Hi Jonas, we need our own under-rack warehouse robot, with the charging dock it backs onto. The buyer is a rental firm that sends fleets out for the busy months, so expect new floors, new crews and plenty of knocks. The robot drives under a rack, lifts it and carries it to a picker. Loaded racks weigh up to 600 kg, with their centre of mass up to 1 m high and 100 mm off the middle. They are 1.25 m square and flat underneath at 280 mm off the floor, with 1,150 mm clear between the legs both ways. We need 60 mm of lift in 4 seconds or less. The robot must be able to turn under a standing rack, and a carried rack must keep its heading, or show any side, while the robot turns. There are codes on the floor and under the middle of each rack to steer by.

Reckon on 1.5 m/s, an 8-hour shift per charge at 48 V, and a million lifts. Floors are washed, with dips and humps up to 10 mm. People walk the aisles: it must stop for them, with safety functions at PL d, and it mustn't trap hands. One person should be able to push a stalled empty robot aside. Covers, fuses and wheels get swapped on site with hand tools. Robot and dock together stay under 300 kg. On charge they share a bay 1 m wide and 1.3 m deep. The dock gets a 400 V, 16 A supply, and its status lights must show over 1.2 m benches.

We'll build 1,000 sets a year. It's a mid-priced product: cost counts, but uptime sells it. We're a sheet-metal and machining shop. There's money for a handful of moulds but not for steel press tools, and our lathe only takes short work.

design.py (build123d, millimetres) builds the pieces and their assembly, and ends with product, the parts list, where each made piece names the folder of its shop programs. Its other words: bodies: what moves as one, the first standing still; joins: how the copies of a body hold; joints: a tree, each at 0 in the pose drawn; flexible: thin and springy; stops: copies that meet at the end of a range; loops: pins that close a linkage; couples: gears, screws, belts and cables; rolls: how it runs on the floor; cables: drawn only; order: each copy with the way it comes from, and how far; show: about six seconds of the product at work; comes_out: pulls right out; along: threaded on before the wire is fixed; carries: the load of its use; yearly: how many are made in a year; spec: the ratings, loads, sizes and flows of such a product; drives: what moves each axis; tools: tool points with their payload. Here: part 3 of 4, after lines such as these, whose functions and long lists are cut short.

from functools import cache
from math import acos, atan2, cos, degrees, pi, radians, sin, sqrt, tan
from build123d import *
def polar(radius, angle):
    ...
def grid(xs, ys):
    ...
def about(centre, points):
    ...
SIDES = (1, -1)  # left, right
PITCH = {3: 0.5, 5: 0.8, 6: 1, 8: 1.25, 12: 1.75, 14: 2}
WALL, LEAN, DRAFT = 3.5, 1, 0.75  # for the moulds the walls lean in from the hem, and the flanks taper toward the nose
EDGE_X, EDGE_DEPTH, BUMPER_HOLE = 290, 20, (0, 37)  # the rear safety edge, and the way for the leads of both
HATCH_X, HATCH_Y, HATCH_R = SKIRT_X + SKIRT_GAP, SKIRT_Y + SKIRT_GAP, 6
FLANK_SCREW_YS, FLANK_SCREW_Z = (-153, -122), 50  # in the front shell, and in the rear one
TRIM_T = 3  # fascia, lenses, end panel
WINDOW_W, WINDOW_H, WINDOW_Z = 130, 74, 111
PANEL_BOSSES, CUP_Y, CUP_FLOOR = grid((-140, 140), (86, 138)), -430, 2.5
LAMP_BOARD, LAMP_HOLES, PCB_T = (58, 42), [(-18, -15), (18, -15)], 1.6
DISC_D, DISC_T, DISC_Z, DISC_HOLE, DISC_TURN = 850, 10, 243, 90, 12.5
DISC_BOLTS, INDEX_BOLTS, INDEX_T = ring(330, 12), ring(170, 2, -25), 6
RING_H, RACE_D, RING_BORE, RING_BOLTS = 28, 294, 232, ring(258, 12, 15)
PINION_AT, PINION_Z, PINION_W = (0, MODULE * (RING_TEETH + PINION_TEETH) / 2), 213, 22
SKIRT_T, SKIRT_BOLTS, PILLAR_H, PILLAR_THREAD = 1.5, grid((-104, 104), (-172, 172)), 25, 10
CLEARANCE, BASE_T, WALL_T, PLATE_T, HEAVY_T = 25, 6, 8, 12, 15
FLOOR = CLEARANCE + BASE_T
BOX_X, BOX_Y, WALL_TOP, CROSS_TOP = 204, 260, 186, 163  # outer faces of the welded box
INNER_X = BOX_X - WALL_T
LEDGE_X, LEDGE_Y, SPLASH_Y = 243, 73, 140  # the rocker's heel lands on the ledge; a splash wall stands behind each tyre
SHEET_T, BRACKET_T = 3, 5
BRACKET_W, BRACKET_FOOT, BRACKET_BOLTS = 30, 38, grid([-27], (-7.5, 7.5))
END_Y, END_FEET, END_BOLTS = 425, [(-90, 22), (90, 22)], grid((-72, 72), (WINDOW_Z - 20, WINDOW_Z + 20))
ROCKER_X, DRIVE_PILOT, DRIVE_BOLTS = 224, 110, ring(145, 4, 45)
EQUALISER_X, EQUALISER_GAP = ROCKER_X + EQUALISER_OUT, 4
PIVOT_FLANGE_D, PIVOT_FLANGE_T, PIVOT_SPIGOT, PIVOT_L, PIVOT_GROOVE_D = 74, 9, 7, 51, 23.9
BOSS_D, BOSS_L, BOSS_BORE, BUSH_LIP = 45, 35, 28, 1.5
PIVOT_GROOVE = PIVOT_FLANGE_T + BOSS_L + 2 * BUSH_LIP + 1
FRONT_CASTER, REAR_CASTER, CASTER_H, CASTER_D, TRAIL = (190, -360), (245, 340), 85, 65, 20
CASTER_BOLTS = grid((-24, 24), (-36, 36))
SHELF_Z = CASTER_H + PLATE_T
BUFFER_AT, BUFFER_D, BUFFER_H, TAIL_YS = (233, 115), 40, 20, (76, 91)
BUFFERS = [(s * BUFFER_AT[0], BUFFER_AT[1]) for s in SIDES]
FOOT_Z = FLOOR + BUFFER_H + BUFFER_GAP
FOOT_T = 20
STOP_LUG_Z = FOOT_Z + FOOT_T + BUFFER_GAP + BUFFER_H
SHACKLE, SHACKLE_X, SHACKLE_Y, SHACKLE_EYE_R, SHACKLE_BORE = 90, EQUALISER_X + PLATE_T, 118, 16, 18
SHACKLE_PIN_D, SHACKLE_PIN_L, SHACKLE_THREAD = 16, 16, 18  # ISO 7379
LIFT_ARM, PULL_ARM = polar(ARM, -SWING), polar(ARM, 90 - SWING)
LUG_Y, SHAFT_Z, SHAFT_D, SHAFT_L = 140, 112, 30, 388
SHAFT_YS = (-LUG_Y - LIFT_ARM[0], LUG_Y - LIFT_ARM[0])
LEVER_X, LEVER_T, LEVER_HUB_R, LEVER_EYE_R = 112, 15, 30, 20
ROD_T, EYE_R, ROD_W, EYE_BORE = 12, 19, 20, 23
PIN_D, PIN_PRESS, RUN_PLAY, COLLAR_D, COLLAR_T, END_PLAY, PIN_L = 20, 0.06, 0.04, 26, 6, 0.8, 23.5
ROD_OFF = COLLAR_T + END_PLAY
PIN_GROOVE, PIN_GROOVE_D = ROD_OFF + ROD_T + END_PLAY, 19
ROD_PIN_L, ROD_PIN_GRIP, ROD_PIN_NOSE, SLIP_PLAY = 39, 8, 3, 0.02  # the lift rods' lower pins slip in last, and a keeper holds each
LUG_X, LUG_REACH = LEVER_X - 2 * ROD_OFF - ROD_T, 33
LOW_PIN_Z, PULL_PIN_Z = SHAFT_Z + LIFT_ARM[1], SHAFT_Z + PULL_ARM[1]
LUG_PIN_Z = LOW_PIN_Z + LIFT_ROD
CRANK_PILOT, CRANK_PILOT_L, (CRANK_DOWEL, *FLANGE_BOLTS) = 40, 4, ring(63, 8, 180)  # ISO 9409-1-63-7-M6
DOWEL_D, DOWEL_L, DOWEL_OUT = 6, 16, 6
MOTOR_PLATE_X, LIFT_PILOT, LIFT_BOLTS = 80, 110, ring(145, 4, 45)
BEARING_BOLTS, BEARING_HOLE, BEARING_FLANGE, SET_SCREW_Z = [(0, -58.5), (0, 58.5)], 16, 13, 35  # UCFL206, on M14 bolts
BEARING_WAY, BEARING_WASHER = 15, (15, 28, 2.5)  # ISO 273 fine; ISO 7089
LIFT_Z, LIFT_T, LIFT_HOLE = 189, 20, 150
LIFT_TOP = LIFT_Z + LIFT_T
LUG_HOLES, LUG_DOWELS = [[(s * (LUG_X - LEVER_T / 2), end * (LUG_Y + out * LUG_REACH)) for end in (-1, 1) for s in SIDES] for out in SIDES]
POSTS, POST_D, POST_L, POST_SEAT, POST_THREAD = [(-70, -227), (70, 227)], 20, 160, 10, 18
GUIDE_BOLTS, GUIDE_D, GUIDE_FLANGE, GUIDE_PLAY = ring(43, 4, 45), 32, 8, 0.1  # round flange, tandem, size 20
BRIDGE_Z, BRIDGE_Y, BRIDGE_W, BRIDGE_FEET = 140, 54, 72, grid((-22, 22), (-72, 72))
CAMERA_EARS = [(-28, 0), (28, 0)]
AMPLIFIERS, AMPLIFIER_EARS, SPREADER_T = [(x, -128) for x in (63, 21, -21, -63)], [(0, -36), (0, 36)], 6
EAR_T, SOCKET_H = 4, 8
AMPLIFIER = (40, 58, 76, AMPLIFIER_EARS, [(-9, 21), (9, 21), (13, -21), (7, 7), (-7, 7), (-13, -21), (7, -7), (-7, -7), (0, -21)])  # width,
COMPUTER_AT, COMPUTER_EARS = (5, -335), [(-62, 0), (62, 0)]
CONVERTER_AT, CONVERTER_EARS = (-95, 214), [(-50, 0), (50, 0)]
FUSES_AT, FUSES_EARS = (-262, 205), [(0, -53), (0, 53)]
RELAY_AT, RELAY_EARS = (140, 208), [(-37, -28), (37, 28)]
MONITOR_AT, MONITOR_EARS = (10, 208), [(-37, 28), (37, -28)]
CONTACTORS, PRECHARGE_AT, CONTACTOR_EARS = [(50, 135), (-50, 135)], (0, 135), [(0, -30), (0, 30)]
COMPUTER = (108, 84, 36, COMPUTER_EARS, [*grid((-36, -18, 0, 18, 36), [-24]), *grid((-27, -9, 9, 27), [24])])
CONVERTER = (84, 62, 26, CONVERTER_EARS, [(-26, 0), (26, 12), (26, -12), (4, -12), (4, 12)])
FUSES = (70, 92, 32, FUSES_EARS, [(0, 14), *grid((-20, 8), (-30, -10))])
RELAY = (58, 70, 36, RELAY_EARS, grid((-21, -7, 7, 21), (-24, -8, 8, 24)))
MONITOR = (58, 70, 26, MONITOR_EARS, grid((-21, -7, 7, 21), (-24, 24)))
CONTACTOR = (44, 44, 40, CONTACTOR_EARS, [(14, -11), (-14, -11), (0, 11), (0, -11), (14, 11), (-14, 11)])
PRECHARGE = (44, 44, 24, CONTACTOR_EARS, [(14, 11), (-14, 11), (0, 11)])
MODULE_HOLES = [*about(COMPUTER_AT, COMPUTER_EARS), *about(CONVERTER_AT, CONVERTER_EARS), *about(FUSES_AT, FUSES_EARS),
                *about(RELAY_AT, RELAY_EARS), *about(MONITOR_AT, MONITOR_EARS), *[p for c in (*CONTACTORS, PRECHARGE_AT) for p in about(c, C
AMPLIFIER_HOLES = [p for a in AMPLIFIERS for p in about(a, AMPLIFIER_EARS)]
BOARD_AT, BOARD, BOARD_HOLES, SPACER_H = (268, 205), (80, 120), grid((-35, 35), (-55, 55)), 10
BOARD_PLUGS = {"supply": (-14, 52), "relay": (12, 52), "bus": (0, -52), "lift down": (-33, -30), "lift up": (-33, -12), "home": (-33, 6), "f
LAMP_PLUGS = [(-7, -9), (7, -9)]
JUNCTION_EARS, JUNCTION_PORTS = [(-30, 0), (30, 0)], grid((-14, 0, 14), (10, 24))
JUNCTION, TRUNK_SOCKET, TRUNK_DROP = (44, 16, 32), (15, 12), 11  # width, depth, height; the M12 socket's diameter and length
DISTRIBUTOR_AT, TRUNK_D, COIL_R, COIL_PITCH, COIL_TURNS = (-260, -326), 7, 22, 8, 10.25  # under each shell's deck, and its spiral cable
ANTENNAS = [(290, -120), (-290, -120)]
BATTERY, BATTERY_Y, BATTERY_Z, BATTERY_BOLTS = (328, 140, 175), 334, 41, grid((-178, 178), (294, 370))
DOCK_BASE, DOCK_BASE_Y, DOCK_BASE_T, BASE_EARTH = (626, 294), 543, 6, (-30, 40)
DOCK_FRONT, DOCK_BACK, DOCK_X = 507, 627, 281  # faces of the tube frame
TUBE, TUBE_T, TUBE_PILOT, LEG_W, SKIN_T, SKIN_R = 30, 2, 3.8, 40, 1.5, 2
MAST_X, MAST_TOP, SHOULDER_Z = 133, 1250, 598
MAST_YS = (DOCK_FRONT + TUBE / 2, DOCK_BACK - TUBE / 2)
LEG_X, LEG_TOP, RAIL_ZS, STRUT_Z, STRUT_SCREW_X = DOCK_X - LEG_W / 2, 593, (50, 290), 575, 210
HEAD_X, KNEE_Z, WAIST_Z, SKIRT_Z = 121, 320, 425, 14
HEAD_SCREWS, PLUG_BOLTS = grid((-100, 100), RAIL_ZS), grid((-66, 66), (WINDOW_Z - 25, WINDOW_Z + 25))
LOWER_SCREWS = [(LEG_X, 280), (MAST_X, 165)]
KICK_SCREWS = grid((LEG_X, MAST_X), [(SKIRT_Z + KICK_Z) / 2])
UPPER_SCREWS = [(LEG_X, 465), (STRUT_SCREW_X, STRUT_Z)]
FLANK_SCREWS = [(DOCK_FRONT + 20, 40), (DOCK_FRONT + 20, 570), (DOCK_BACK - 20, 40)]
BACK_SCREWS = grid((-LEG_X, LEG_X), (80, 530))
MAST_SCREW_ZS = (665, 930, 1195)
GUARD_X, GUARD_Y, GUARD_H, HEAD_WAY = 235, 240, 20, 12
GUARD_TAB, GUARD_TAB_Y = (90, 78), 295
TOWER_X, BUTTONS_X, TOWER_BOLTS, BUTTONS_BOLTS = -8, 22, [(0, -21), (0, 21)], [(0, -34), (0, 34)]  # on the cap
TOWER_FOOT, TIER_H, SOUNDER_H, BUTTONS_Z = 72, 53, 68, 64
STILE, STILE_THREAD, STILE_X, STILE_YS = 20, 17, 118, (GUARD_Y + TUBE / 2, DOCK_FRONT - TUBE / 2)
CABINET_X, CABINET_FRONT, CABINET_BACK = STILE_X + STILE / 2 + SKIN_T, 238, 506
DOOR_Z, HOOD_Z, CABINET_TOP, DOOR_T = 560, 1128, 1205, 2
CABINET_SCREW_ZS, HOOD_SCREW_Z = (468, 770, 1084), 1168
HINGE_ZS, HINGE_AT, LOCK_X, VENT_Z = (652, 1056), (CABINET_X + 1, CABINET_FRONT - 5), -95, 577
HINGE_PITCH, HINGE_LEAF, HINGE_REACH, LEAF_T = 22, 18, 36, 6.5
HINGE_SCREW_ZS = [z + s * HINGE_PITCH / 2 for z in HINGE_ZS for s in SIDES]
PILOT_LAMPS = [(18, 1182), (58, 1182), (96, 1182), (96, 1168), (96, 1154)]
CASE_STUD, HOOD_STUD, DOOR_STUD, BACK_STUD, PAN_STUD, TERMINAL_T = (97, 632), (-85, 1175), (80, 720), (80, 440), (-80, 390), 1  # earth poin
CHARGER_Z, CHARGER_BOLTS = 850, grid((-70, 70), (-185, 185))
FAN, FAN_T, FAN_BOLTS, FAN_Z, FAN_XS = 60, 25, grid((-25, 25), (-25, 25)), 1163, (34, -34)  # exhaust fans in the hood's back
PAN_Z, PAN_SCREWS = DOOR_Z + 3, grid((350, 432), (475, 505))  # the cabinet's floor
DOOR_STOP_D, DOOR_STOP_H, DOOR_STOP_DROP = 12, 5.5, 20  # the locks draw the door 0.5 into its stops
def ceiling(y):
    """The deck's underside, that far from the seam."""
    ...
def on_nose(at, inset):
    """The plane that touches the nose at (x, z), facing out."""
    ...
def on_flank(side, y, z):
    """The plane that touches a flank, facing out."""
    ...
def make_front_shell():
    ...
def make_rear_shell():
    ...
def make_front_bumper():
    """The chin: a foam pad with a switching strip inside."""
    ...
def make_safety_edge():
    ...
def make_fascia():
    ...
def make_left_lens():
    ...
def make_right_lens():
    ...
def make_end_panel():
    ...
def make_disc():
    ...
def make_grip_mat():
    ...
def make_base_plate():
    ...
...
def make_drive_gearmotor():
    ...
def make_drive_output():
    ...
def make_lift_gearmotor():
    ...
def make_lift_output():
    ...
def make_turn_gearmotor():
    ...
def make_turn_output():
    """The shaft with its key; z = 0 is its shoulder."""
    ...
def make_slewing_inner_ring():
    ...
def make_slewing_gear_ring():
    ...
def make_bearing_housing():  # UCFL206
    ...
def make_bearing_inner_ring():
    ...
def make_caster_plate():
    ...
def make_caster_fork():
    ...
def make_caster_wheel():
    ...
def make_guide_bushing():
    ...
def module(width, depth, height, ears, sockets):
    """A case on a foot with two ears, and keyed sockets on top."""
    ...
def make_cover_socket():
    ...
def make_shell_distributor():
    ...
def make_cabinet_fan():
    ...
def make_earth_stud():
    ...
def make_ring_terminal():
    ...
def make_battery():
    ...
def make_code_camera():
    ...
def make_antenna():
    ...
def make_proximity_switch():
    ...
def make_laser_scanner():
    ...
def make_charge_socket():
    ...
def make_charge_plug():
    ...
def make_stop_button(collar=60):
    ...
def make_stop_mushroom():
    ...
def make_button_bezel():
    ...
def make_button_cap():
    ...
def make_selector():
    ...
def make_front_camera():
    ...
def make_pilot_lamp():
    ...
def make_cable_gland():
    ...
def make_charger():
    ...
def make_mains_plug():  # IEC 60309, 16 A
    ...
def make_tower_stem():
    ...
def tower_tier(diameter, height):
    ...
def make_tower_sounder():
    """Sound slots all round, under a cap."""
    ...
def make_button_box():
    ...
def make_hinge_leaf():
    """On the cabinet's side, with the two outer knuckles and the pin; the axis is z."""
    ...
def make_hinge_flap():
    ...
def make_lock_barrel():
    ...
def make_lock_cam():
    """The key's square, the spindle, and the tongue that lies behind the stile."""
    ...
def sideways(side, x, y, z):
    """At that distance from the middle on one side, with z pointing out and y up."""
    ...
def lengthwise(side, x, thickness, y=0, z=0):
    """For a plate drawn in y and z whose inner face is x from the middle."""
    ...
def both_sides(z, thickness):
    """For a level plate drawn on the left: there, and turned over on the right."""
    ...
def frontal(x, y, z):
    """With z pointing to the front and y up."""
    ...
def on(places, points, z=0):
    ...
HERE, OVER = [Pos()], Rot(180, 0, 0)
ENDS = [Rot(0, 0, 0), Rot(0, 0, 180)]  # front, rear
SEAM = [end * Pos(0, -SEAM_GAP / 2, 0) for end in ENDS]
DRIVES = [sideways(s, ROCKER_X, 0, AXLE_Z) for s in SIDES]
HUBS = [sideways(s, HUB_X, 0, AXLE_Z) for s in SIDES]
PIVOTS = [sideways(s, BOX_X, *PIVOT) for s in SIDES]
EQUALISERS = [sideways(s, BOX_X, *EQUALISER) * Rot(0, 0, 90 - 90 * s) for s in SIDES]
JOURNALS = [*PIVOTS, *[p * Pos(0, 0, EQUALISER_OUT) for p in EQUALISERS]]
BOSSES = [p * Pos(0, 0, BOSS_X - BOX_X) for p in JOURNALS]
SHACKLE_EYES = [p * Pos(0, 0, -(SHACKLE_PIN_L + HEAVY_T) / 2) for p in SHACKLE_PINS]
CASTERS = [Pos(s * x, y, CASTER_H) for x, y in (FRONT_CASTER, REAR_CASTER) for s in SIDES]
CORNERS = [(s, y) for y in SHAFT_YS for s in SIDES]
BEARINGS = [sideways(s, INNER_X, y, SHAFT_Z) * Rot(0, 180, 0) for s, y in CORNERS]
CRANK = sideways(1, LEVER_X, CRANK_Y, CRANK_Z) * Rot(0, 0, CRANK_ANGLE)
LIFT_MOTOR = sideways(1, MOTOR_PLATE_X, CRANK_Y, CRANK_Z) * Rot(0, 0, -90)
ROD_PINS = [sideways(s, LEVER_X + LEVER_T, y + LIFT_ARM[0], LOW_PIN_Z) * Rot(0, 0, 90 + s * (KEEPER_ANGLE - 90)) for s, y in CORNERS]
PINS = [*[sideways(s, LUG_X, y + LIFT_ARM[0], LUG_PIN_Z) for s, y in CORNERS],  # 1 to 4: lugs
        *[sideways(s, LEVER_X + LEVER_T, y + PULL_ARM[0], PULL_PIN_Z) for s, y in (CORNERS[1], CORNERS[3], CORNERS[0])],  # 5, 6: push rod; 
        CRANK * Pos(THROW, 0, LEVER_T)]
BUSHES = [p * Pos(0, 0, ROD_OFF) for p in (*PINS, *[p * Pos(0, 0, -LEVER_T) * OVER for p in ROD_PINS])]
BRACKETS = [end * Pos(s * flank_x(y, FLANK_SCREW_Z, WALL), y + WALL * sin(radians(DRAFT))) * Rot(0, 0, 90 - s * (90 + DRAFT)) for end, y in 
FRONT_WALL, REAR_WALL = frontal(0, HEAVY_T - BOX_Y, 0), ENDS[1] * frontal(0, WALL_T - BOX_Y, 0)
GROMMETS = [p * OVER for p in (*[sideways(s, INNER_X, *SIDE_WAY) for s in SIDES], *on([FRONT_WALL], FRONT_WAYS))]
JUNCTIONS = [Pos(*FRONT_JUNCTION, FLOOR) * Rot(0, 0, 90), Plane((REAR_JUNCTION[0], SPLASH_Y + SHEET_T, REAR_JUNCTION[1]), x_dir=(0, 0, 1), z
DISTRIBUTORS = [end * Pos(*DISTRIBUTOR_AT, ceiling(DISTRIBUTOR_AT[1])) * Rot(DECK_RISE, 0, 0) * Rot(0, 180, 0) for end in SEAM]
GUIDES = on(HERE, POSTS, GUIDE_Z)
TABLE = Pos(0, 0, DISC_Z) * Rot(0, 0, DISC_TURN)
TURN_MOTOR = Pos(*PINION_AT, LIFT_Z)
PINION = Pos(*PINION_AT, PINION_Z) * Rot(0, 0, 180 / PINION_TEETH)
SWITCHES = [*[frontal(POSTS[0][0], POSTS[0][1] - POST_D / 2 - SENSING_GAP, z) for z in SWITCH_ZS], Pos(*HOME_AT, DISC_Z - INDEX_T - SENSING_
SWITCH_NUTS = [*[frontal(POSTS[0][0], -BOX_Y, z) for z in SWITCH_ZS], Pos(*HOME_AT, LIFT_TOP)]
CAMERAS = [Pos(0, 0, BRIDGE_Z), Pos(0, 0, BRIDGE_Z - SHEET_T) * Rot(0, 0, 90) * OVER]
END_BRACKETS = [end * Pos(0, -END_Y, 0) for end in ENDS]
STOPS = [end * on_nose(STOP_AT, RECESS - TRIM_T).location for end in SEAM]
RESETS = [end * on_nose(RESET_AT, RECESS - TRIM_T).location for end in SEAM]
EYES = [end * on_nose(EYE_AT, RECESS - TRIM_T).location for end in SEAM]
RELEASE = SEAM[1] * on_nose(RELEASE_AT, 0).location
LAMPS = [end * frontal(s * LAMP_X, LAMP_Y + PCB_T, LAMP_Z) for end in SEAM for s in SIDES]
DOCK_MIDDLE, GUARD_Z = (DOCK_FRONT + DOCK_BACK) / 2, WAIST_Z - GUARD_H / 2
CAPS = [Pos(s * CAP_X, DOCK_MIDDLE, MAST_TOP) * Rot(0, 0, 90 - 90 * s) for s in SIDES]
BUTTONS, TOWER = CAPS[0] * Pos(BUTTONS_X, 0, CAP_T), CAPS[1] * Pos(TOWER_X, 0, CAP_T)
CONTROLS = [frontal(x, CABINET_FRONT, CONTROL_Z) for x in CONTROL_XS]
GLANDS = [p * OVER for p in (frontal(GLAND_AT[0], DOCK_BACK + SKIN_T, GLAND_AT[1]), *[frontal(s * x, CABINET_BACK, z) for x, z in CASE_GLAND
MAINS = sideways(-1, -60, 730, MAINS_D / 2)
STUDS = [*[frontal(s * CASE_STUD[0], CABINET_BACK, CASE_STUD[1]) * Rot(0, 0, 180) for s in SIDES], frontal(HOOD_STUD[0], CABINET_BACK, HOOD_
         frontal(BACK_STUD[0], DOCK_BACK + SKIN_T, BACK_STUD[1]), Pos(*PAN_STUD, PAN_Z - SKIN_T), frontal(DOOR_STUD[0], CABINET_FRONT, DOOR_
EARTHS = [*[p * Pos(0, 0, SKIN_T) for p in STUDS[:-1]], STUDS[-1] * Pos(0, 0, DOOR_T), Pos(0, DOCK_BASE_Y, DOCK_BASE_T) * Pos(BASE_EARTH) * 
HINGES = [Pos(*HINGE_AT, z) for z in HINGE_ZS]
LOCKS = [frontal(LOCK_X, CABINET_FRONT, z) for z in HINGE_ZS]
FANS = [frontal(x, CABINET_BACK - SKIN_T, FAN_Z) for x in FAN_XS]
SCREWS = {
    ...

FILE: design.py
    "Bracket screw": ("ISO7380", 5, 10, on(BRACKETS, BRACKET_BOLTS, FLOOR + BRACKET_T)),
    "Flank screw": ("ISO7380", 5, 10, [end * on_flank(s, y, FLANK_SCREW_Z).location for end, y in zip(SEAM, FLANK_SCREW_YS) for s in SIDES]),
    "Bridge screw": ("ISO7380", 5, 8, on(HERE, BRIDGE_FEET, FLOOR + SHEET_T)),
    "Foot screw": ("ISO7380", 5, 10, on(END_BRACKETS, END_FEET, FLOOR + BRACKET_T)),
    "Junction screw": ("ISO7380", 5, 10, on(JUNCTIONS, JUNCTION_EARS, EAR_T)),
    "Skirt screw": ("ISO7380", 5, 8, on(HERE, SKIRT_BOLTS, LIFT_TOP + PILLAR_H + SKIRT_T)),
    "End screw": ("ISO7380", 5, 10, [p * frontal(x, -EAR_T, z) for p in END_BRACKETS for x, z in END_BOLTS]),
    "Camera screw": ("ISO4762", 3, 6, on(CAMERAS, CAMERA_EARS, 3)),
    "Module screw": ("ISO4762", 5, 10, on(HERE, MODULE_HOLES, FLOOR + EAR_T)),
    "Amplifier screw": ("ISO4762", 5, 16, on(HERE, AMPLIFIER_HOLES, FLOOR + SPREADER_T + EAR_T)),
    "Board screw": ("ISO4762", 3, 6, on(HERE, about(BOARD_AT, BOARD_HOLES), FLOOR + SPACER_H + PCB_T)),
    "Battery screw": ("ISO4762", 6, 16, on(HERE, BATTERY_BOLTS, SHELF_Z + EAR_T)),
    "Trim screw": ("TAPPING", 2.9, 9.5, [end * frontal(x, CUP_Y, z) * OVER for end in SEAM for x, z in PANEL_BOSSES]),
    "Lamp screw": ("TAPPING", 2.9, 9.5, [p * OVER for p in on(LAMPS, LAMP_HOLES)]),
    "Panel screw": ("TAPPING", 4.8, 13, [
        *[frontal(x, DOCK_FRONT - BRACKET_T, z) for x, z in HEAD_SCREWS],
        *[frontal(s * x, DOCK_FRONT - SKIN_T, z) for s in SIDES for x, z in LOWER_SCREWS + UPPER_SCREWS],
        *[frontal(s * x, DOCK_FRONT - SKIN_T - BRACKET_T, z) for s in SIDES for x, z in KICK_SCREWS],
        *[frontal(x, DOCK_BACK + SKIN_T, z) * OVER for x, z in BACK_SCREWS],
        *[sideways(s, DOCK_X + SKIN_T, y, z) for s in SIDES for y, z in FLANK_SCREWS],
        *[sideways(s, MAST_X + TUBE / 2 + SKIN_T, MAST_YS[1], z) for s in SIDES for z in MAST_SCREW_ZS]]),
    "Plug screw": ("ISO7380", 5, 10, [frontal(x, DOCK_FRONT - BRACKET_T - EAR_T, z) for x, z in PLUG_BOLTS]),
    "Stile screw": ("ISO4762", 6, 16, [Pos(s * STILE_X, y, WAIST_Z - TUBE_T) * OVER for s in SIDES for y in STILE_YS]),
    "Cabinet screw": ("ISO7380", 5, 10, [sideways(s, CABINET_X, y, z) for s in SIDES for y, z in grid(STILE_YS, (*CABINET_SCREW_ZS, HOOD_SCREW_Z))]),
    "Floor screw": ("TAPPING", 2.9, 9.5, [sideways(s, CABINET_X, y, z) for s in SIDES for y, z in PAN_SCREWS]),
    "Charger screw": ("ISO7380", 5, 10, [frontal(x, CABINET_BACK, CHARGER_Z + z) * OVER for x, z in CHARGER_BOLTS]),
    "Fan screw": ("TAPPING", 4.8, 13, [p * OVER for p in on(FANS, FAN_BOLTS, -SKIN_T)]),
    "Leaf screw": ("ISO7380", 5, 8, [sideways(1, CABINET_X - SKIN_T, CABINET_FRONT + HINGE_REACH, z) * OVER for z in HINGE_SCREW_ZS]),
    "Door screw": ("ISO7380", 5, 8, [frontal(CABINET_X - HINGE_LEAF, CABINET_FRONT + DOOR_T, z) * OVER for z in HINGE_SCREW_ZS]),
    "Earth screw": ("ISO7380", 5, 6, [EARTHS[-1] * Pos(0, 0, TERMINAL_T)]),
    "Tower screw": ("ISO7380", 5, 10, on([BUTTONS], BUTTONS_BOLTS, EAR_T) + on([TOWER], TOWER_BOLTS, EAR_T)),
}


def screws(name):
    standard, d, length, seats = SCREWS[name]
    shape = {"ISO4762": cap_screw, "ISO7380": button_screw, "ISO10642": sunk_screw, "ISO7379": shoulder_screw, "ISO4017": hex_bolt, "ISO4026": set_screw, "TAPPING": tapping_screw}[standard](d, length)
    return [seat * shape for seat in seats]


def at(places, piece):
    return [place * piece for place in places]


if __name__ == "__main__":
    assembly = Compound(children=[
        Pos(0, 0, CLEARANCE) * make_base_plate(),  # Base plate-1
        *at([lengthwise(s, INNER_X, WALL_T) for s in SIDES], make_side_wall()),  # Side wall
        FRONT_WALL * make_front_wall(),  # Front wall-1
        REAR_WALL * make_rear_wall(),  # Rear wall-1
        *at(on(HERE, POSTS, CROSS_TOP), make_guide_shelf()),  # Guide shelf
        *at(both_sides(CASTER_H, PLATE_T), make_battery_shelf()),  # Battery shelf
        lengthwise(1, MOTOR_PLATE_X, HEAVY_T) * make_motor_plate(),  # Motor plate-1
        *at([frontal(0, SPLASH_Y + SHEET_T, 0) * p for p in both_sides(0, SHEET_T)], make_splash_wall()),  # Splash wall
        *at(both_sides(STOP_LUG_Z, PLATE_T), make_stop_lug()),  # Stop lug
        *at([end * frontal(0, -BOX_Y, 0) * p for end, way in zip(ENDS, SIDES) for p in both_sides(0, BRACKET_T)[::way]], make_rail_gusset()),  # Rail gusset
        *at([lengthwise(s, HATCH_X, BRACKET_T) for s in SIDES], make_deck_rail()),  # Deck rail
        *at(GROMMETS, make_grommet()),  # Grommet
        *at(PIVOTS, make_pivot_pin()),  # Pivot pin
        *at(EQUALISERS, make_equaliser_pin()),  # Equaliser pin
        *at([p * Pos(0, 0, PIVOT_GROOVE) for p in JOURNALS], circlip(PIVOT_GROOVE_D)),  # Pivot circlip
        *at([*on(HERE, BUFFERS, FLOOR), *[p * OVER for p in on(HERE, BUFFERS, STOP_LUG_Z)]], make_buffer()),  # Buffer
        *at([lengthwise(s, ROCKER_X, PLATE_T) for s in SIDES], make_rocker_plate()),  # Rocker plate
        *at([CASTERS[0], CASTERS[1] * Rot(0, 0, 180)], make_rocker_pad()),  # Rocker pad
        *at(on(both_sides(FOOT_Z, FOOT_T), [BUFFER_AT]), make_rocker_foot()),  # Rocker foot
        *at([lengthwise(s, EQUALISER_X, PLATE_T) for s in SIDES], make_equaliser_plate()),  # Equaliser plate
        *at(CASTERS[2:], make_equaliser_pad()),  # Equaliser pad
        *at(BOSSES, make_rocker_boss()),  # Rocker boss
        *at([p for boss in BOSSES for p in (boss * Pos(0, 0, BOSS_L), boss * OVER)], make_pivot_bush()),  # Pivot bush
        *at([p * Rot(0, 0, 90) for p in SHACKLE_EYES[::2]], make_shackle()),  # Shackle
        *at(SHACKLE_EYES, washer(SHACKLE_PIN_D, SHACKLE_BORE, HEAVY_T)),  # Shackle bush
        *at(DRIVES, make_drive_gearmotor()),  # Drive gearmotor
        *at(HUBS, make_drive_output()),  # Drive output
        *at(HUBS, make_wheel_hub()),  # Wheel hub
        *at(HUBS, make_tyre()),  # Tyre
        *at(CASTERS, make_caster_plate()),  # Caster plate
        *at([p * OVER for p in on(CASTERS, CASTER_BOLTS, -8)], flange_nut(8, 13, 17.9)),  # Caster nut
        *at(CASTERS, make_caster_fork()),  # Caster fork
        *at([p * sideways(1, 0, -TRAIL, CASTER_D / 2 - CASTER_H) for p in CASTERS], make_caster_wheel()),  # Caster wheel
        *at(BEARINGS, make_bearing_housing()),  # Bearing housing
        *at(on(BEARINGS, BEARING_BOLTS, BEARING_FLANGE), flange_nut(14, 21, 29.9)),  # Bearing nut
        *at([p * OVER for p in on(BEARINGS, BEARING_BOLTS, -WALL_T)], washer(*BEARING_WASHER)),  # Bearing washer
        *at(BEARINGS, make_bearing_inner_ring()),  # Bearing inner ring

        *at([sideways(1, 0, y, SHAFT_Z) for y in SHAFT_YS], make_lever_shaft()),  # Lever shaft
        *at([lengthwise(s, LEVER_X, LEVER_T, y, SHAFT_Z) for s, y in CORNERS], make_lever()),  # Lever
        *at(PINS, make_link_pin()),  # Link pin
        *at(ROD_PINS, make_rod_pin()),  # Rod pin
        *at(ROD_PINS, make_pin_keeper()),  # Pin keeper
        *at(BUSHES, washer(PIN_D, EYE_BORE, ROD_T)),  # Link bush
        *at([p * Pos(0, 0, PIN_GROOVE) for p in PINS], circlip(PIN_GROOVE_D)),  # Link circlip
        *at([lengthwise(s, LUG_X + ROD_OFF, ROD_T, y + LIFT_ARM[0], LOW_PIN_Z) * Rot(0, 0, 90) for s, y in CORNERS], make_lift_rod()),  # Lift rod
        lengthwise(-1, LEVER_X + LEVER_T + ROD_OFF, ROD_T, SHAFT_YS[0] + PULL_ARM[0], PULL_PIN_Z) * make_push_rod(),  # Push rod-1
        PINS[-1] * Pos(0, 0, ROD_OFF) * make_connecting_rod(),  # Connecting rod-1
        CRANK * make_crank(),  # Crank-1
        CRANK * make_lift_output(),  # Lift output-1
        LIFT_MOTOR * make_lift_gearmotor(),  # Lift gearmotor-1
        *at(GUIDES, make_guide_bushing()),  # Guide bushing
        *at([p * Pos(0, 0, GUIDE_FLANGE) for p in GUIDES], make_rest_pad()),  # Rest pad
        *at(on(HERE, POSTS, LIFT_Z + POST_SEAT), make_guide_post()),  # Guide post
        Pos(0, 0, LIFT_Z) * make_lift_frame(),  # Lift frame-1
        *at([end * lengthwise(s, LUG_X - LEVER_T, LEVER_T, LUG_Y, LUG_PIN_Z) for end, sides in ((ENDS[1], (-1, 1)), (ENDS[0], SIDES)) for s in sides], make_lift_lug()),  # Lift lug
        *at([*on(HERE, LUG_DOWELS, LIFT_Z + DOWEL_OUT - DOWEL_L), CRANK * Pos(*CRANK_DOWEL, DOWEL_L - DOWEL_OUT) * OVER], make_dowel()),  # Dowel
        TURN_MOTOR * make_turn_gearmotor(),  # Turn gearmotor-1
        PINION * make_turn_output(),  # Turn output-1
        *at(on(HERE, SKIRT_BOLTS, LIFT_TOP), make_skirt_pillar()),  # Skirt pillar
        Pos() * make_lift_skirt(),  # Lift skirt-1
        PINION * make_pinion(),  # Pinion-1
        PINION * Pos(0, 0, PINION_W) * washer(5.3, 25, 2),  # Pinion washer-1
        Pos(0, 0, LIFT_TOP) * make_slewing_inner_ring(),  # Slewing inner ring-1
        TABLE * Pos(0, 0, -RING_H) * make_slewing_gear_ring(),  # Slewing gear ring-1
        TABLE * make_disc(),  # Disc-1
        TABLE * Pos(0, 0, -INDEX_T) * make_index_ring(),  # Index ring-1
        *at([TABLE * Pos(0, 0, DISC_T) * Rot(0, 0, 90 * k) for k in range(4)], make_grip_mat()),  # Grip mat
        *at(SWITCHES, make_proximity_switch()),  # Proximity switch
        *at(SWITCH_NUTS, nut(12, 18, 6)),  # Switch nut
        Pos() * make_camera_bridge(),  # Camera bridge-1
        *at(CAMERAS, make_code_camera()),  # Code camera
        Pos(0, 0, FLOOR) * make_amplifier_plate(),  # Amplifier plate-1
        *at(on(HERE, AMPLIFIERS, FLOOR + SPREADER_T), module(*AMPLIFIER)),  # Servo amplifier
        Pos(*COMPUTER_AT, FLOOR) * module(*COMPUTER),  # Navigation computer-1
        Pos(*CONVERTER_AT, FLOOR) * module(*CONVERTER),  # Converter-1
        Pos(*FUSES_AT, FLOOR) * module(*FUSES),  # Fuse block-1
        Pos(*RELAY_AT, FLOOR) * module(*RELAY),  # Safety relay-1
        Pos(*MONITOR_AT, FLOOR) * module(*MONITOR),  # Motion monitor-1
        *at(on(HERE, CONTACTORS, FLOOR), module(*CONTACTOR)),  # Contactor
        Pos(*PRECHARGE_AT, FLOOR) * module(*PRECHARGE),  # Precharge relay-1
        *at(on(HERE, ANTENNAS, FLOOR), make_antenna()),  # Antenna
        *at(on(HERE, about(BOARD_AT, BOARD_HOLES), FLOOR), make_spacer()),  # Spacer
        Pos(*BOARD_AT, FLOOR + SPACER_H) * make_control_board(),  # Control board-1
        *at(JUNCTIONS, make_cover_socket()),  # Cover socket
        Pos() * make_battery(),  # Battery-1
        *at(END_BRACKETS, make_end_bracket()),  # End bracket
        END_BRACKETS[0] * frontal(0, 0, WINDOW_Z) * make_laser_scanner(),  # Laser scanner-1
        END_BRACKETS[1] * frontal(0, 0, WINDOW_Z) * make_charge_socket(),  # Charge socket-1
        *at(BRACKETS, make_shell_bracket()),  # Shell bracket
        SEAM[0] * make_front_shell(),  # Front shell-1
        SEAM[1] * make_rear_shell(),  # Rear shell-1
        *at(DISTRIBUTORS, make_shell_distributor()),  # Shell distributor
        SEAM[0] * make_front_bumper(),  # Front bumper-1
        SEAM[1] * make_safety_edge(),  # Safety edge-1
        *at(SEAM, make_fascia()),  # Fascia
        *at(SEAM, make_end_panel()),  # End panel
        *at(SEAM, make_left_lens()),  # Left lens
        *at(SEAM, make_right_lens()),  # Right lens
        *at(LAMPS, make_lamp_board()),  # Lamp board
        *at(STOPS, make_stop_button()),  # Stop button
        *at(STOPS, make_stop_mushroom()),  # Stop mushroom
        *at(RESETS, make_button_bezel()),  # Reset button
        *at(RESETS, make_button_cap()),  # Reset cap
        EYES[0] * make_front_camera(),  # Front camera-1
        EYES[1] * make_button_bezel(),  # Power button-1
        EYES[1] * make_button_cap(),  # Power cap-1
        RELEASE * make_selector(),  # Brake release switch-1
        *at([*[p * Pos(0, 0, -TRIM_T - 0.15) * OVER for end in zip(STOPS, RESETS, EYES) for p in end],
             *[p * Pos(0, 0, -SKIN_T) * OVER for p in (*CONTROLS, *GLANDS)], RELEASE * Pos(0, 0, -WALL - 0.15) * OVER], nut(22, 27, 6)),  # Panel nut
        Pos(0, DOCK_BASE_Y, 0) * make_dock_base(),  # Dock base-1
        *at([Pos(s * MAST_X, y, 0) for y in MAST_YS for s in SIDES], make_dock_mast()),  # Dock mast
        *at([Pos(s * LEG_X, DOCK_MIDDLE, 0) for s in SIDES], make_dock_upright()),  # Dock upright
        *at([Pos(0, MAST_YS[0], z) * Rot(0, 90, 0) for z in RAIL_ZS], make_dock_rail()),  # Dock rail
        *at([Pos(0, MAST_YS[0], STRUT_Z) * Rot(0, 90 * s, 0) for s in SIDES], make_dock_strut()),  # Dock strut
        *at([Pos(0, y, GUARD_Z) * Rot(0, 90, 0) for y in STILE_YS], make_guard_rail()),  # Guard rail
        *at([Pos(s * x, 0, GUARD_Z) * Rot(-90, 0, 0) for x in (GUARD_X - TUBE / 2, STILE_X) for s in SIDES], make_guard_arm()),  # Guard arm
        *at([sideways(s, GUARD_X, GUARD_TAB_Y, WAIST_Z - 4 - GUARD_TAB[1] / 2) for s in SIDES], make_guard_tab()),  # Guard tab
        *at(CAPS, make_mast_cap()),  # Mast cap
        frontal(0, DOCK_FRONT, 0) * make_head_plate(),  # Head plate-1
        frontal(0, DOCK_FRONT - BRACKET_T, WINDOW_Z) * make_charge_plug(),  # Charge plug-1
        *at([frontal(0, DOCK_FRONT, 0), frontal(0, DOCK_FRONT - SKIN_T, 0) * Rot(0, 180, 0)], make_lower_panel()),  # Lower panel
        *at([frontal(0, DOCK_FRONT - SKIN_T, 0) * p for p in both_sides(0, BRACKET_T)], make_kick_strip()),  # Kick strip
        *at([lengthwise(s, DOCK_X, SKIN_T) for s in SIDES], make_flank_panel()),  # Flank panel
        frontal(0, DOCK_BACK + SKIN_T, 0) * make_back_panel(),  # Back panel-1
        *at(GLANDS, make_cable_gland()),  # Cable gland
        MAINS * make_mains_plug(),  # Mains plug-1
        Pos() * make_left_shoulder(),  # Left shoulder-1
        Pos() * make_right_shoulder(),  # Right shoulder-1
        Pos() * make_mast_cover(),  # Mast cover-1
        *at([Pos(s * STILE_X, y, 0) for s in SIDES for y in STILE_YS], make_cabinet_stile()),  # Cabinet stile
        Pos() * make_left_case(),  # Left case-1
        Pos() * make_right_case(),  # Right case-1
        Pos() * make_cabinet_floor(),  # Cabinet floor-1
        *at([frontal(-STILE_X, STILE_YS[0] - STILE / 2, z - DOOR_STOP_DROP) for z in HINGE_ZS], make_door_stop()),  # Door stop
        Pos() * make_cabinet_hood(),  # Cabinet hood-1
        *at(FANS, make_cabinet_fan()),  # Cabinet fan
        frontal(0, CABINET_BACK - SKIN_T, CHARGER_Z) * make_charger(),  # Charger-1
        frontal(0, CABINET_FRONT + DOOR_T, 0) * make_cabinet_door(),  # Cabinet door-1
        *at(STUDS, make_earth_stud()),  # Earth stud
        *at(EARTHS, make_ring_terminal()),  # Ring terminal
        *at([p * Pos(0, 0, TERMINAL_T) for p in EARTHS[:-1]], flange_nut(5, 8, 11.8)),  # Earth nut
        *at(HINGES, make_hinge_leaf()),  # Hinge leaf
        *at(HINGES, make_hinge_flap()),  # Hinge flap
        *at(LOCKS, make_lock_barrel()),  # Lock barrel
        *at(LOCKS, make_lock_cam()),  # Lock cam
        CONTROLS[0] * make_stop_button(32),  # Dock stop button-1
        CONTROLS[0] * make_stop_mushroom(),  # Dock stop mushroom-1
        CONTROLS[1] * make_button_bezel(),  # Start button-1
        CONTROLS[1] * make_button_cap(),  # Start cap-1
        CONTROLS[2] * make_selector(),  # Selector-1
        *at([frontal(x, CABINET_FRONT, z) for x, z in PILOT_LAMPS], make_pilot_lamp()),  # Pilot lamp
        TOWER * make_tower_stem(),  # Tower stem-1
        TOWER * Pos(0, 0, TOWER_FOOT) * tower_tier(50, TIER_H),  # Red tier-1
        TOWER * Pos(0, 0, TOWER_FOOT + TIER_H) * tower_tier(50, TIER_H),  # Amber tier-1
        TOWER * Pos(0, 0, TOWER_FOOT + 2 * TIER_H) * tower_tier(50, TIER_H),  # Green tier-1
        TOWER * Pos(0, 0, TOWER_FOOT + 3 * TIER_H) * make_tower_sounder(),  # Tower sounder-1
        BUTTONS * make_button_box(),  # Button box-1
        BUTTONS * frontal(0, -14, BUTTONS_Z + 17) * tower_tier(28, 8),  # Black button-1
        BUTTONS * frontal(0, -14, BUTTONS_Z - 17) * tower_tier(28, 12),  # Green button-1
        *screws("Pivot screw"),  # Pivot screw
        *screws("Shackle screw"),  # Shackle screw
        *screws("Drive screw"),  # Drive screw
        *screws("Wheel screw"),  # Wheel screw
        *screws("Caster screw"),  # Caster screw
        *screws("Bearing screw"),  # Bearing screw
        *screws("Set screw"),  # Set screw
        *screws("Lift motor screw"),  # Lift motor screw
        *screws("Crank screw"),  # Crank screw
        *screws("Keeper screw"),  # Keeper screw
        *screws("Guide screw"),  # Guide screw
        *screws("Lug screw"),  # Lug screw
        *screws("Post screw"),  # Post screw
        *screws("Ring screw"),  # Ring screw
        *screws("Turn motor screw"),  # Turn motor screw
        *screws("Pinion screw"),  # Pinion screw
        *screws("Disc screw"),  # Disc screw
        *screws("Index screw"),  # Index screw
        *screws("Bracket screw"),  # Bracket screw
        *screws("Flank screw"),  # Flank screw
        *screws("Bridge screw"),  # Bridge screw
        *screws("Junction screw"),  # Junction screw
        *screws("Skirt screw"),  # Skirt screw
        *screws("Earth screw"),  # Earth screw
        *screws("Foot screw"),  # Foot screw
        *screws("End screw"),  # End screw
        *screws("Camera screw"),  # Camera screw
        *screws("Module screw"),  # Module screw
        *screws("Amplifier screw"),  # Amplifier screw
        *screws("Board screw"),  # Board screw
        *screws("Battery screw"),  # Battery screw
        *screws("Trim screw"),  # Trim screw
        *screws("Lamp screw"),  # Lamp screw
        *screws("Panel screw"),  # Panel screw
        *screws("Plug screw"),  # Plug screw
        *screws("Stile screw"),  # Stile screw
        *screws("Cabinet screw"),  # Cabinet screw
        *screws("Floor screw"),  # Floor screw
        *screws("Charger screw"),  # Charger screw
        *screws("Fan screw"),  # Fan screw
        *screws("Leaf screw"),  # Leaf screw
        *screws("Door screw"),  # Door screw
        *screws("Tower screw"),  # Tower screw
    ])


# ---- The product ----
LEFT, RIGHT, FRONT, REAR, UP, DOWN = [1, 0, 0], [-1, 0, 0], [0, -1, 0], [0, 1, 0], [0, 0, 1], [0, 0, -1]
OUTWARD, CROSS_WALLS = [LEFT, RIGHT], ["Front wall-1", "Rear wall-1"]
SIDE_NAMES, CORNER_NAMES = ["left", "right"], ["front left", "front right", "rear left", "rear right"]


def some(name, *numbers):
    return [f"{name}-{n}" for n in numbers]


def span(name, first, last):
    return some(name, *range(first, last + 1))


def every(name):
    return span(name, 1, len(SCREWS[name][3]))


def made(material, finish, *names):
    return {name: {"folder": name.lower().replace(" ", "_"), "material": material, "finish": finish} for name in names}


def bought(name, finish, grams, material="steel", threads=None):
    return {"bought": name, "finish": finish, "grams": grams, "material": material, **({"threads": threads} if threads else {})}


def thread(d, points, z0, z1, male=False, pitch=None):
    return [{"male": male, "d": d, "pitch": pitch or PITCH[d], "from": [x, y, z0], "to": [x, y, z1]} for x, y in points]


def cross_thread(d, start, end):
    return {"male": False, "d": d, "pitch": PITCH[d], "from": list(start), "to": list(end)}


def hinge(name, carrier, point, axis, **more):
    return {"name": name, "type": "hinge", "on": carrier, "moves": name, "at": list(point), "axis": list(axis), **more}


def put(copies, way=None, travel=300):
    return {"put": [copies] if isinstance(copies, str) else copies, **({"from": list(way), "travel": travel} if way else {})}


def led(copies, *path):
    return {"put": [copies] if isinstance(copies, str) else copies, "path": [list(p) for p in path]}


def group(name, *steps):
    return {"group": name, "steps": list(steps)}


def axis_of(place):
    return [round(v, 4) for v in Plane(place).z_dir]


def drive_in(name, first=1, last=None):
    """The steps that put screws in, one for each direction."""
    _, _, length, seats = SCREWS[name]
    ways = {}
    for n in range(first, (last or len(seats)) + 1):
        ways.setdefault(tuple(axis_of(seats[n - 1])), []).append(f"{name}-{n}")
    return [put(copies, way, length + 2) for way, copies in ways.items()]


def clips(*numbers):
    return [put(f"Link circlip-{n}", axis_of(PINS[n - 1]), 4) for n in numbers]


def bushed(name, rod_copy, *numbers):
    return group(name, put(rod_copy), put(some("Link bush", *numbers), LEFT, 20))


def lever_steps(k, *pins):
    name, left, right = f"lever shaft {k + 1}", 2 * k + 1, 2 * k + 2
    return [group(name, put(f"Lever shaft-{k + 1}"), put(f"Lever-{left}", LEFT), put(f"Lever-{right}", RIGHT),
                  *[put(f"Link pin-{n}", axis_of(PINS[n - 1]), 20) for n in pins],
                  *[put([f"Bearing housing-{n}", f"Bearing inner ring-{n}"], way, 40) for n, way in zip((left, right), OUTWARD)]),
            led("@" + name, (0, 0, 30), (0, 20, 0), (0, 0, 200))]


def rocker_steps(n):
    out, inward, name = OUTWARD[n - 1], OUTWARD[n % 2], f"rocker {n}"
    return [group(name, put(f"Rocker plate-{n}"), put(f"Rocker boss-{n}", out, 50), put(f"Rocker pad-{n}", DOWN, 30), put(f"Rocker foot-{n}", REAR, 30),
                  put(f"Pivot bush-{2 * n - 1}", out, 25), put(f"Pivot bush-{2 * n}", inward, 25),
                  put([f"Drive gearmotor-{n}", f"Drive output-{n}"], inward, 90), *drive_in("Drive screw", 4 * n - 3, 4 * n),
                  put(caster(n), DOWN, 50), *caster_nuts(n), *drive_in("Caster screw", 4 * n - 3, 4 * n)),
            put("@" + name, out), put(f"Pivot circlip-{n}", out, 10)]


def equaliser_steps(n):
    """It slides onto its pin nose up, and swings down into the splash wall's slot; then it takes its caster."""
    out, inward, name, k = OUTWARD[n - 1], OUTWARD[n % 2], f"equaliser {n}", n + 2
    return [group(name, put(f"Equaliser plate-{n}"), put(f"Rocker boss-{k}", out, 50), put(f"Equaliser pad-{n}", DOWN, 30),
                  put(f"Pivot bush-{2 * k - 1}", out, 25), put(f"Pivot bush-{2 * k}", inward, 25)),
            {**put("@" + name, out, 150), "turn": {"at": list(EQUALISERS[n - 1].position), "axis": LEFT, "angle": -35}}, put(f"Pivot circlip-{k}", out, 10),
            put(caster(k), REAR), *caster_nuts(k), *drive_in("Caster screw", 4 * k - 3, 4 * k)]


def shackle_steps(n):
    out, name = OUTWARD[n - 1], f"shackle {n}"
    return [group(name, put(f"Shackle-{n}"), put(span("Shackle bush", 2 * n - 1, 2 * n), out, 20)), put("@" + name, out, 80), *drive_in("Shackle screw", 2 * n - 1, 2 * n)]


def wheel_steps(n):
    """The tyre's melt is shot round the hub."""
    return [group(f"wheel {n}", put(f"Wheel hub-{n}"), {"put": [f"Tyre-{n}"], "in_place": "poured"}), put(f"@wheel {n}", OUTWARD[n - 1], 100)]


def hanger_steps(n):
    """A lug with its rod, which hangs plumb under the lift frame."""
    out = axis_of(PINS[n - 1])
    return [group(f"lug {n}", put(f"Lift lug-{n}"), put(f"Link pin-{n}", out, 20), put(f"Dowel-{n}", UP, 20),
                  bushed(f"rod {n}", f"Lift rod-{n}", n, n + 8), put(f"@rod {n}", out, 20), *clips(n)), put(f"@lug {n}", DOWN, 20)]


def rod_pin_steps(n):
    place = Plane(ROD_PINS[n - 1])
    return [led(f"Rod pin-{n}", place.z_dir * (ROD_PIN_L + 2), (0, 20, 0), place.z_dir * 18, (0, 0, 200)),
            led(f"Pin keeper-{n}", place.x_dir * 17, place.z_dir * 30, (0, 0, 200))]


def caster(n):
    return [f"Caster plate-{n}", f"Caster fork-{n}", f"Caster wheel-{n}"]


def caster_nuts(n):
    """They are held under the plate from the side while the screws go in."""
    return [put(some("Caster nut", 4 * n - 3, 4 * n - 2), RIGHT, 30), put(some("Caster nut", 4 * n - 1, 4 * n), LEFT, 30)]


def earth_steps(n):
    out, inward = axis_of(STUDS[n - 1] * OVER), axis_of(STUDS[n - 1])
    return [put(f"Earth stud-{n}", out, 12), put(f"Ring terminal-{n}", inward, 12), put(f"Earth nut-{n}", inward, 12)]


def shell_steps(n, shell, out, inward, *more):
    fittings = [([f"Stop button-{n}", f"Stop mushroom-{n}"], STOPS), ([f"Reset button-{n}", f"Reset cap-{n}"], RESETS),
                (["Front camera-1"] if n == 1 else ["Power button-1", "Power cap-1"], EYES)]
    return [group(f"shell {n}", put(shell), put(f"Fascia-{n}", out), put([f"Left lens-{n}"], [-out[1], out[1], 0], 30), put([f"Right lens-{n}"], [out[1], out[1], 0], 30),
                  put(f"End panel-{n}", out, 40), *drive_in("Trim screw", 4 * n - 3, 4 * n),
                  *[step for k, (copies, places) in enumerate(fittings)
                    for step in (put(copies, axis_of(places[n - 1]), 50), put(f"Panel nut-{3 * n - 2 + k}", axis_of(places[n - 1] * OVER), 40))],
                  put(some("Lamp board", 2 * n - 1, 2 * n), inward, 40), *drive_in("Lamp screw", 4 * n - 3, 4 * n), put(f"Shell distributor-{n}", DOWN, 20), *more),
            put(f"@shell {n}", out, 500)]


DRIVE = "AGV wheel gearmotor: servo 48 V 750 W with 2.5 N m emergency-stop brake and safety sin/cos encoder, cycloidal reducer 21:1, 3000 N radial"
LIFT_DRIVE = "servo gearmotor 48 V 750 W with 3 N m brake and absolute encoder, flange planetary reducer 300:1, size 110, taper roller output for 8500 N radial"
TURN_DRIVE = "servo gearmotor 48 V 400 W with 1.3 N m brake and encoder, right-angle planetary reducer 50:1"
CASTER = "twin-wheel AGV swivel castor 65 mm, polyurethane, 300 kg"
SLEWING = "four-point slewing ring bearing 232 x 365 x 37, centring bore H7, sealed, 144 teeth module 2.5"
FLANGE_BEARING = "two-bolt flange ball bearing unit UCFL206, bore 30, sealed, with set screws"
STOP = "emergency stop button 22 mm, 2 NC, 24 V 3 A"
BUTTON = "push button 22 mm, 24 V 3 A"
SIGNAL_TOWER = "signal tower 50 mm, 24 V 5 W, three tiers and sounder"
BUTTON_BOX = "two-button station 24 V"
HINGE = "corner hinge 40 mm, tapped M5"
LOCK = "snap-in quarter-turn cam lock 16 mm with detent"
M22 = thread(22, [(0, 0)], 0, -30, True, 1.5)
ZINC, FRAME_GREY, DOCK_GREY, ORANGE = "zinc steel", "#2b2d30 paint", "#3c3f47 paint", "#e4601c paint"
BLACK, RED, GREEN = "black plastic", "#c8322e plastic", "#2fd873 plastic"
S235, S355, DC01 = "mild steel S235", "structural steel S355", "steel DC01"


# ---- Harness. A terminal is a body and a place whose z points out along the lead. ----
def sockets(centre, unit, z=FLOOR):
    return [("frame", Pos(x, y, z + unit[2] + SOCKET_H)) for x, y in about(centre, unit[4])]


def tails(places, length, body="frame"):
    return [(body, p * Pos(0, 0, -length) * OVER) for p in places]


def lug(terminal, angle):
    """A cable lug on a stud: the lead leaves level."""
    return terminal[0], terminal[1] * Rot(0, 0, angle) * Rot(0, 90, 0)


def cable(d, finish, start, end, *way):
    (body, first), (last_body, last) = start, end
    return {"d": d, "finish": finish, "through": [[body, first.position, axis_of(first)], *[[body, list(p)] for p in way], [last_body, last.position, axis_of(last * OVER)]]}


def coil(end):
    """The turns of a shell's spiral cable, from its distributor toward the seam."""
    x, y = DISTRIBUTOR_AT
    start = end * Pos(x - COIL_R, y + JUNCTION[1] / 2 + TRUNK_SOCKET[1] + COIL_R, ceiling(y) - TRUNK_DROP - COIL_R)
    turns = [Rot(0, -45 * k, 0) * Pos(0, COIL_PITCH * k / 8, COIL_R) for k in range(round(8 * COIL_TURNS) + 1)]
    return [(start * p).position for p in (Pos(0, -COIL_R, COIL_R) * Pos(polar(COIL_R, 45)), *turns)]


POWER, MOTOR, ENCODER, BUS, DATA, SIGNAL, EARTH = "#b3261e rubber", "#e07b1a rubber", "#2e8b4a rubber", "#6a3fa0 rubber", "#2a6fb5 rubber", "black rubber", "#a8c020 rubber"
STOP_LINE = "#e8c31e rubber"
JUMPER_BOW = (0, -11, 17)  # the crown of a jumper between two amplifiers, from midway between its plugs
AMP = [sockets(p, AMPLIFIER, FLOOR + SPREADER_T) for p in AMPLIFIERS]  # left wheel, lift, turntable, right wheel: 48 V, motor, encoder, bus in, bus out, 24 V, stop in, stop out, encoder out
PC, DC_DC, FUSE, SOFT_START = sockets(COMPUTER_AT, COMPUTER), sockets(CONVERTER_AT, CONVERTER), sockets(FUSES_AT, FUSES), sockets(PRECHARGE_AT, PRECHARGE)
SAFETY = dict(zip(("coil 1", "mirror 1", "coil 2", "supply", "precharge", "mirror 2", "brakes", "scanner", "front stop", "front reset", "bumper", "board",
                   "rear stop", "rear reset", "edge", "release"), sockets(RELAY_AT, RELAY)))
MOTION = dict(zip(("right encoder", "bus out", "left encoder", "bus in", "amplifiers", "spare", "fields", "relay"), sockets(MONITOR_AT, MONITOR)))
EXPANSION = ("frame", sideways(-1, RELAY[0] / 2 - RELAY_AT[0], RELAY_AT[1] - 16, FLOOR + 24))  # the relay's module bus, in its side
K1, K2 = [sockets(p, CONTACTOR) for p in CONTACTORS]  # in, out, coil, mirror contact, taps on in and out
CELLS = [("frame", sideways(s, BATTERY[0] / 2 + 10, BATTERY_Y + y, 193)) for s in SIDES for y in (-12, 12)]
BMS = ("frame", Pos(BATTERY[0] / 2 + 5, BATTERY_Y, 180) * OVER)
IO = {name: ("frame", Pos(*BOARD_AT, FLOOR + SPACER_H + PCB_T) * Pos(p)) for name, p in BOARD_PLUGS.items()}
WHEEL_MOTORS = [tails([p * Pos(s * 11, 46) for s in SIDES], 145, f"{side} rocker") for side, p in zip(SIDE_NAMES, DRIVES)]
LIFT_PLUGS = tails([LIFT_MOTOR * Pos(s * 11, 46) for s in SIDES], 245)
TURN_PLUGS = [("lift", TURN_MOTOR * sideways(1, -121, -36, s * 11 - 56)) for s in SIDES]
LAMP = [tails(on([p], LAMP_PLUGS), 0) for p in LAMPS]
STOP_TAILS, RESET_TAILS, EYE_TAILS = [("frame", p * frontal(0, -11, -24)) for p in STOPS], tails(RESETS, 30), tails(EYES, 30)
BUMPER_TAILS, RELEASE_TAIL = tails([end * on_nose(BUMPER_HOLE, 0).location for end in SEAM], 0), ("frame", RELEASE * frontal(0, 11, -20) * OVER)
SHELL_SIDE, FRAME_SIDE = [[[("frame", p * frontal(x, -14, z)) for x, z in JUNCTION_PORTS] for p in blocks] for blocks in (DISTRIBUTORS, JUNCTIONS)]
TRUNKS = [(("frame", shell * frontal(0, JUNCTION[1] / 2 + TRUNK_SOCKET[1], TRUNK_DROP) * OVER), ("frame", frame * Pos(0, 0, JUNCTION[2] + TRUNK_SOCKET[1])))
          for shell, frame in zip(DISTRIBUTORS, JUNCTIONS)]
SWITCH_TAILS = [(body, p * Pos(0, 0, 48)) for body, p in zip(("frame", "frame", "lift"), SWITCHES)]
CODE_TAILS = [("frame", p * frontal(0, -22, 16)) for p in CAMERAS]
SCANNER, INLET = tails([frontal(x, -END_Y, WINDOW_Z) for x in (0, 36, 18)], 28), ("frame", sideways(-1, 30, END_Y - 12, WINDOW_Z))
AERIALS = [("frame", sideways(-s, 9 - s * x, y, FLOOR + 7)) for s, (x, y) in zip(SIDES, ANTENNAS)]
CHARGER_Y = CABINET_BACK - SKIN_T - 60
CHARGER_TOP = [("dock", Pos(15 * k - 75, CHARGER_Y, CHARGER_Z + 200 + SOCKET_H)) for k in range(11)]
FAN_OUTLETS = [("dock", Pos(x, CHARGER_Y + 7, CHARGER_Z + 200 + SOCKET_H)) for x in (22, -22)]
FAN_TAILS = [("dock", p * frontal(0, -FAN / 2, FAN_T - EAR_T / 2)) for p in FANS]
CHARGER_OUT, CHARGER_IN, *EARTH_BAR = [("dock", Pos(x, CHARGER_Y, CHARGER_Z - 200 - SOCKET_H) * OVER) for x in (-25, 25, 80, -80, 65, -50, 50, -65)]
BONDS = [(body, p * frontal(0, 16, 3) * OVER) for body, p in zip(5 * ["dock"] + ["cabinet door", "dock"], EARTHS)]
DOCK_TAILS = [*tails(CONTROLS, 30, "dock"), *tails([TOWER, BUTTONS], 0, "dock"), *tails([frontal(x, CABINET_FRONT, z) for x, z in PILOT_LAMPS], 18, "dock")]
OUTLET, CORD_END = tails([frontal(0, DOCK_FRONT - BRACKET_T, WINDOW_Z), MAINS], 0, "dock")

CABLES = [
    # Supply
    cable(12, POWER, CELLS[0], K1[0], (207, 310, 191), (224, 287, 184), (229, 268, 179), (233, 234, 157), (213, 204, 131), (183, 193, 128), (138, 202, 124), (108, 193, 115), (89, 177, 116), (81, 163, 119), (72, 141, 113), (65, 126, 92)),
    cable(12, POWER, lug(K1[1], 180), lug(K2[0], 0)),
    cable(12, POWER, lug(K2[1], 135), FUSE[0], (-97, 177, 69), (-124, 195, 78), (-192, 185, 118), (-248, 210, 108)),
    cable(10, POWER, INLET, CELLS[3], (-112, 413, 124), (-205, 406, 143), (-208, 359, 182)),
    cable(5, POWER, CELLS[2], DC_DC[0], (-227, 237, 140), (-201, 203, 113)),
    cable(9, POWER, FUSE[1], AMP[0][0], (-175, 181, 106), (-97, 180, 80), (-28, 120, 136), (24, 36, 153), (34, -7, 160), (36, -75, 171)),
    cable(8, POWER, FUSE[2], AMP[1][0], (-210, 185, 130), (-130, 90, 65), (-60, 50, 120), (-20, -45, 170)),

    cable(8, POWER, FUSE[3], AMP[2][0], (-214, 188, 111), (-161, 189, 95), (-136, 128, 60), (-87, 82, 55), (-42, 32, 69), (-43, -23, 132), (-40, -47, 146), (-31, -97, 144)),
    cable(9, POWER, FUSE[4], AMP[3][0], (-215, 179, 119), (-181, 161, 105), (-146, 92, 65), (-111, 69, 78), (-75, 50, 115), (-70, -5, 167)),
    cable(4, POWER, DC_DC[1], IO["supply"], (20, 210, 90), (115, 200, 100), (205, 205, 109)),
    cable(4, POWER, DC_DC[2], PC[5], (-50, 160, 105), (-90, 55, 53), (-96, 25, 44), (-95, -55, 45), (-85, -165, 60), (-25, -230, 105)),
    cable(5, POWER, DC_DC[3], AMP[3][5], (-62, 148, 113), (-58, -22, 161), (-65, -128, 147)),
    # Motors, brakes and encoders
    cable(9, MOTOR, AMP[0][1], WHEEL_MOTORS[0][1], (50, -85, 164), (49, -24, 154)),
    cable(5, ENCODER, AMP[0][2], WHEEL_MOTORS[0][0], (64, -123, 150), (71, -94, 151), (71, -53, 150), (55, -4, 158), (61, 6, 153)),
    cable(9, MOTOR, AMP[1][1], LIFT_PLUGS[0], (-88, -200, 143), (-106, -231, 118), (-147, -284, 69), (-191, -292, 78), (-202, -287, 119)),
    cable(5, ENCODER, AMP[1][2], LIFT_PLUGS[1], (31, -158, 143), (10, -203, 133), (-8, -241, 106), (-45, -275, 102), (-193, -276, 141)),
    cable(7, MOTOR, AMP[2][1], TURN_PLUGS[0], (-20, -85, 155), (-40, -50, 165), (-65, 5, 170), (-55, 75, 145), (-65, 150, 140)),
    cable(5, ENCODER, AMP[2][2], TURN_PLUGS[1], (-20, -119, 148), (-29, -65, 149), (-37, -35, 149), (-55, 36, 145), (-61, 63, 144), (-67, 101, 140), (-73, 126, 137), (-83, 164, 134)),
    cable(9, MOTOR, AMP[3][1], WHEEL_MOTORS[1][0], (-49, -94, 150), (-49, -25, 151)),
    cable(5, ENCODER, AMP[3][2], WHEEL_MOTORS[1][1], (-56, -124, 161)),
    # CAN bus
    cable(4, BUS, IO["bus"], AMP[0][3], (203, 163, 112), (166, 130, 141), (116, -56, 158)),
    cable(4, BUS, AMP[0][4], AMP[1][3], (58, -122, 141), (45, -124, 153), (28, -122, 144)),
    cable(4, BUS, AMP[1][4], AMP[2][3], (15, -123, 140), (-2, -125, 152), (-15, -123, 142)),
    cable(4, BUS, AMP[2][4], AMP[3][3], (-25, -121, 142), (-40, -121, 156), (-56, -121, 147)),
    cable(4, BUS, AMP[3][4], PC[6], (-35, -185, 143), (-15, -230, 120)),
    cable(4, BUS, PC[3], MOTION["bus in"], (2, -259, 92), (7, -209, 132), (13, -174, 140), (28, -144, 139), (37, -75, 144), (39, -51, 145), (41, -14, 146), (42, 53, 143), (42, 78, 141), (38, 119, 127), (30, 148, 118), (21, 182, 93)),
    cable(4, BUS, MOTION["bus out"], BMS, (9, 228, 86), (29, 219, 92), (67, 205, 104), (142, 205, 112), (206, 206, 123), (219, 219, 131), (228, 247, 150), (220, 289, 174), (211, 313, 173), (176, 332, 165)),
    # Stop circuit
    cable(4, POWER, DC_DC[4], SAFETY["supply"], (23, 247, 89)),
    cable(4, STOP_LINE, EXPANSION, MOTION["relay"], (73, 207, 81)),
    cable(4, POWER, SAFETY["brakes"], AMP[0][5], (83, 180, 93), (74, 120, 89), (71, 80, 89), (49, 46, 92), (40, 13, 101), (44, -64, 114), (43, -94, 135)),
    *[cable(3, POWER, a[5], b[5], (a[5][1].position + b[5][1].position) / 2 + JUMPER_BOW) for a, b in zip(AMP, AMP[1:])],
    cable(4, ENCODER, AMP[0][8], MOTION["left encoder"], (49, -127, 143), (42, -53, 131), (41, -31, 130), (44, 31, 119), (41, 77, 88), (5, 148, 87)),
    cable(4, ENCODER, AMP[3][8], MOTION["right encoder"], (-39, -103, 140), (-41, -54, 128), (-36, -20, 117), (-40, 36, 107), (-41, 51, 103), (-35, 79, 91), (-28, 104, 86)),
    cable(3, SIGNAL, MOTION["fields"], SCANNER[2], (31, 155, 100), (33, 135, 110), (34, 79, 143), (37, 2, 154), (35, -85, 151), (31, -123, 153), (20, -195, 147), (6, -255, 106), (4, -278, 98), (5, -311, 94), (9, -348, 95)),
    cable(4, STOP_LINE, MOTION["amplifiers"], AMP[0][6], (20, 156, 87), (28, 119, 87), (33, 84, 90), (41, 55, 99), (42, 31, 104), (43, -33, 110), (44, -53, 115), (48, -69, 126), (57, -99, 142)),
    cable(4, STOP_LINE, AMP[0][7], AMP[1][6], (58, -134, 141), (45, -132, 153), (28, -134, 144)),
    cable(4, STOP_LINE, AMP[1][7], AMP[2][6], (10, -135, 131), (0, -135, 135), (-10, -135, 131)),
    cable(4, STOP_LINE, AMP[2][7], AMP[3][6], (-22, -133, 143), (-34, -127, 158), (-53, -127, 153)),
    cable(3, SIGNAL, SAFETY["coil 1"], K1[2], (83, 169, 95)),
    cable(3, SIGNAL, SAFETY["coil 2"], K2[2], (25, 195, 85)),
    cable(3, SIGNAL, SAFETY["mirror 1"], K1[3], (78, 156, 94), (72, 145, 97)),
    cable(3, SIGNAL, SAFETY["mirror 2"], K2[3], (36, 159, 95)),
    cable(3, SIGNAL, SAFETY["precharge"], SOFT_START[2], (75, 167, 88)),
    cable(3, POWER, K1[5], SOFT_START[0], (30, 146, 90), (19, 146, 91), (11, 146, 78)),
    cable(3, POWER, SOFT_START[1], K2[5], (-56, 146, 92)),
    cable(4, SIGNAL, IO["relay"], SAFETY["board"], (203, 201, 115)),
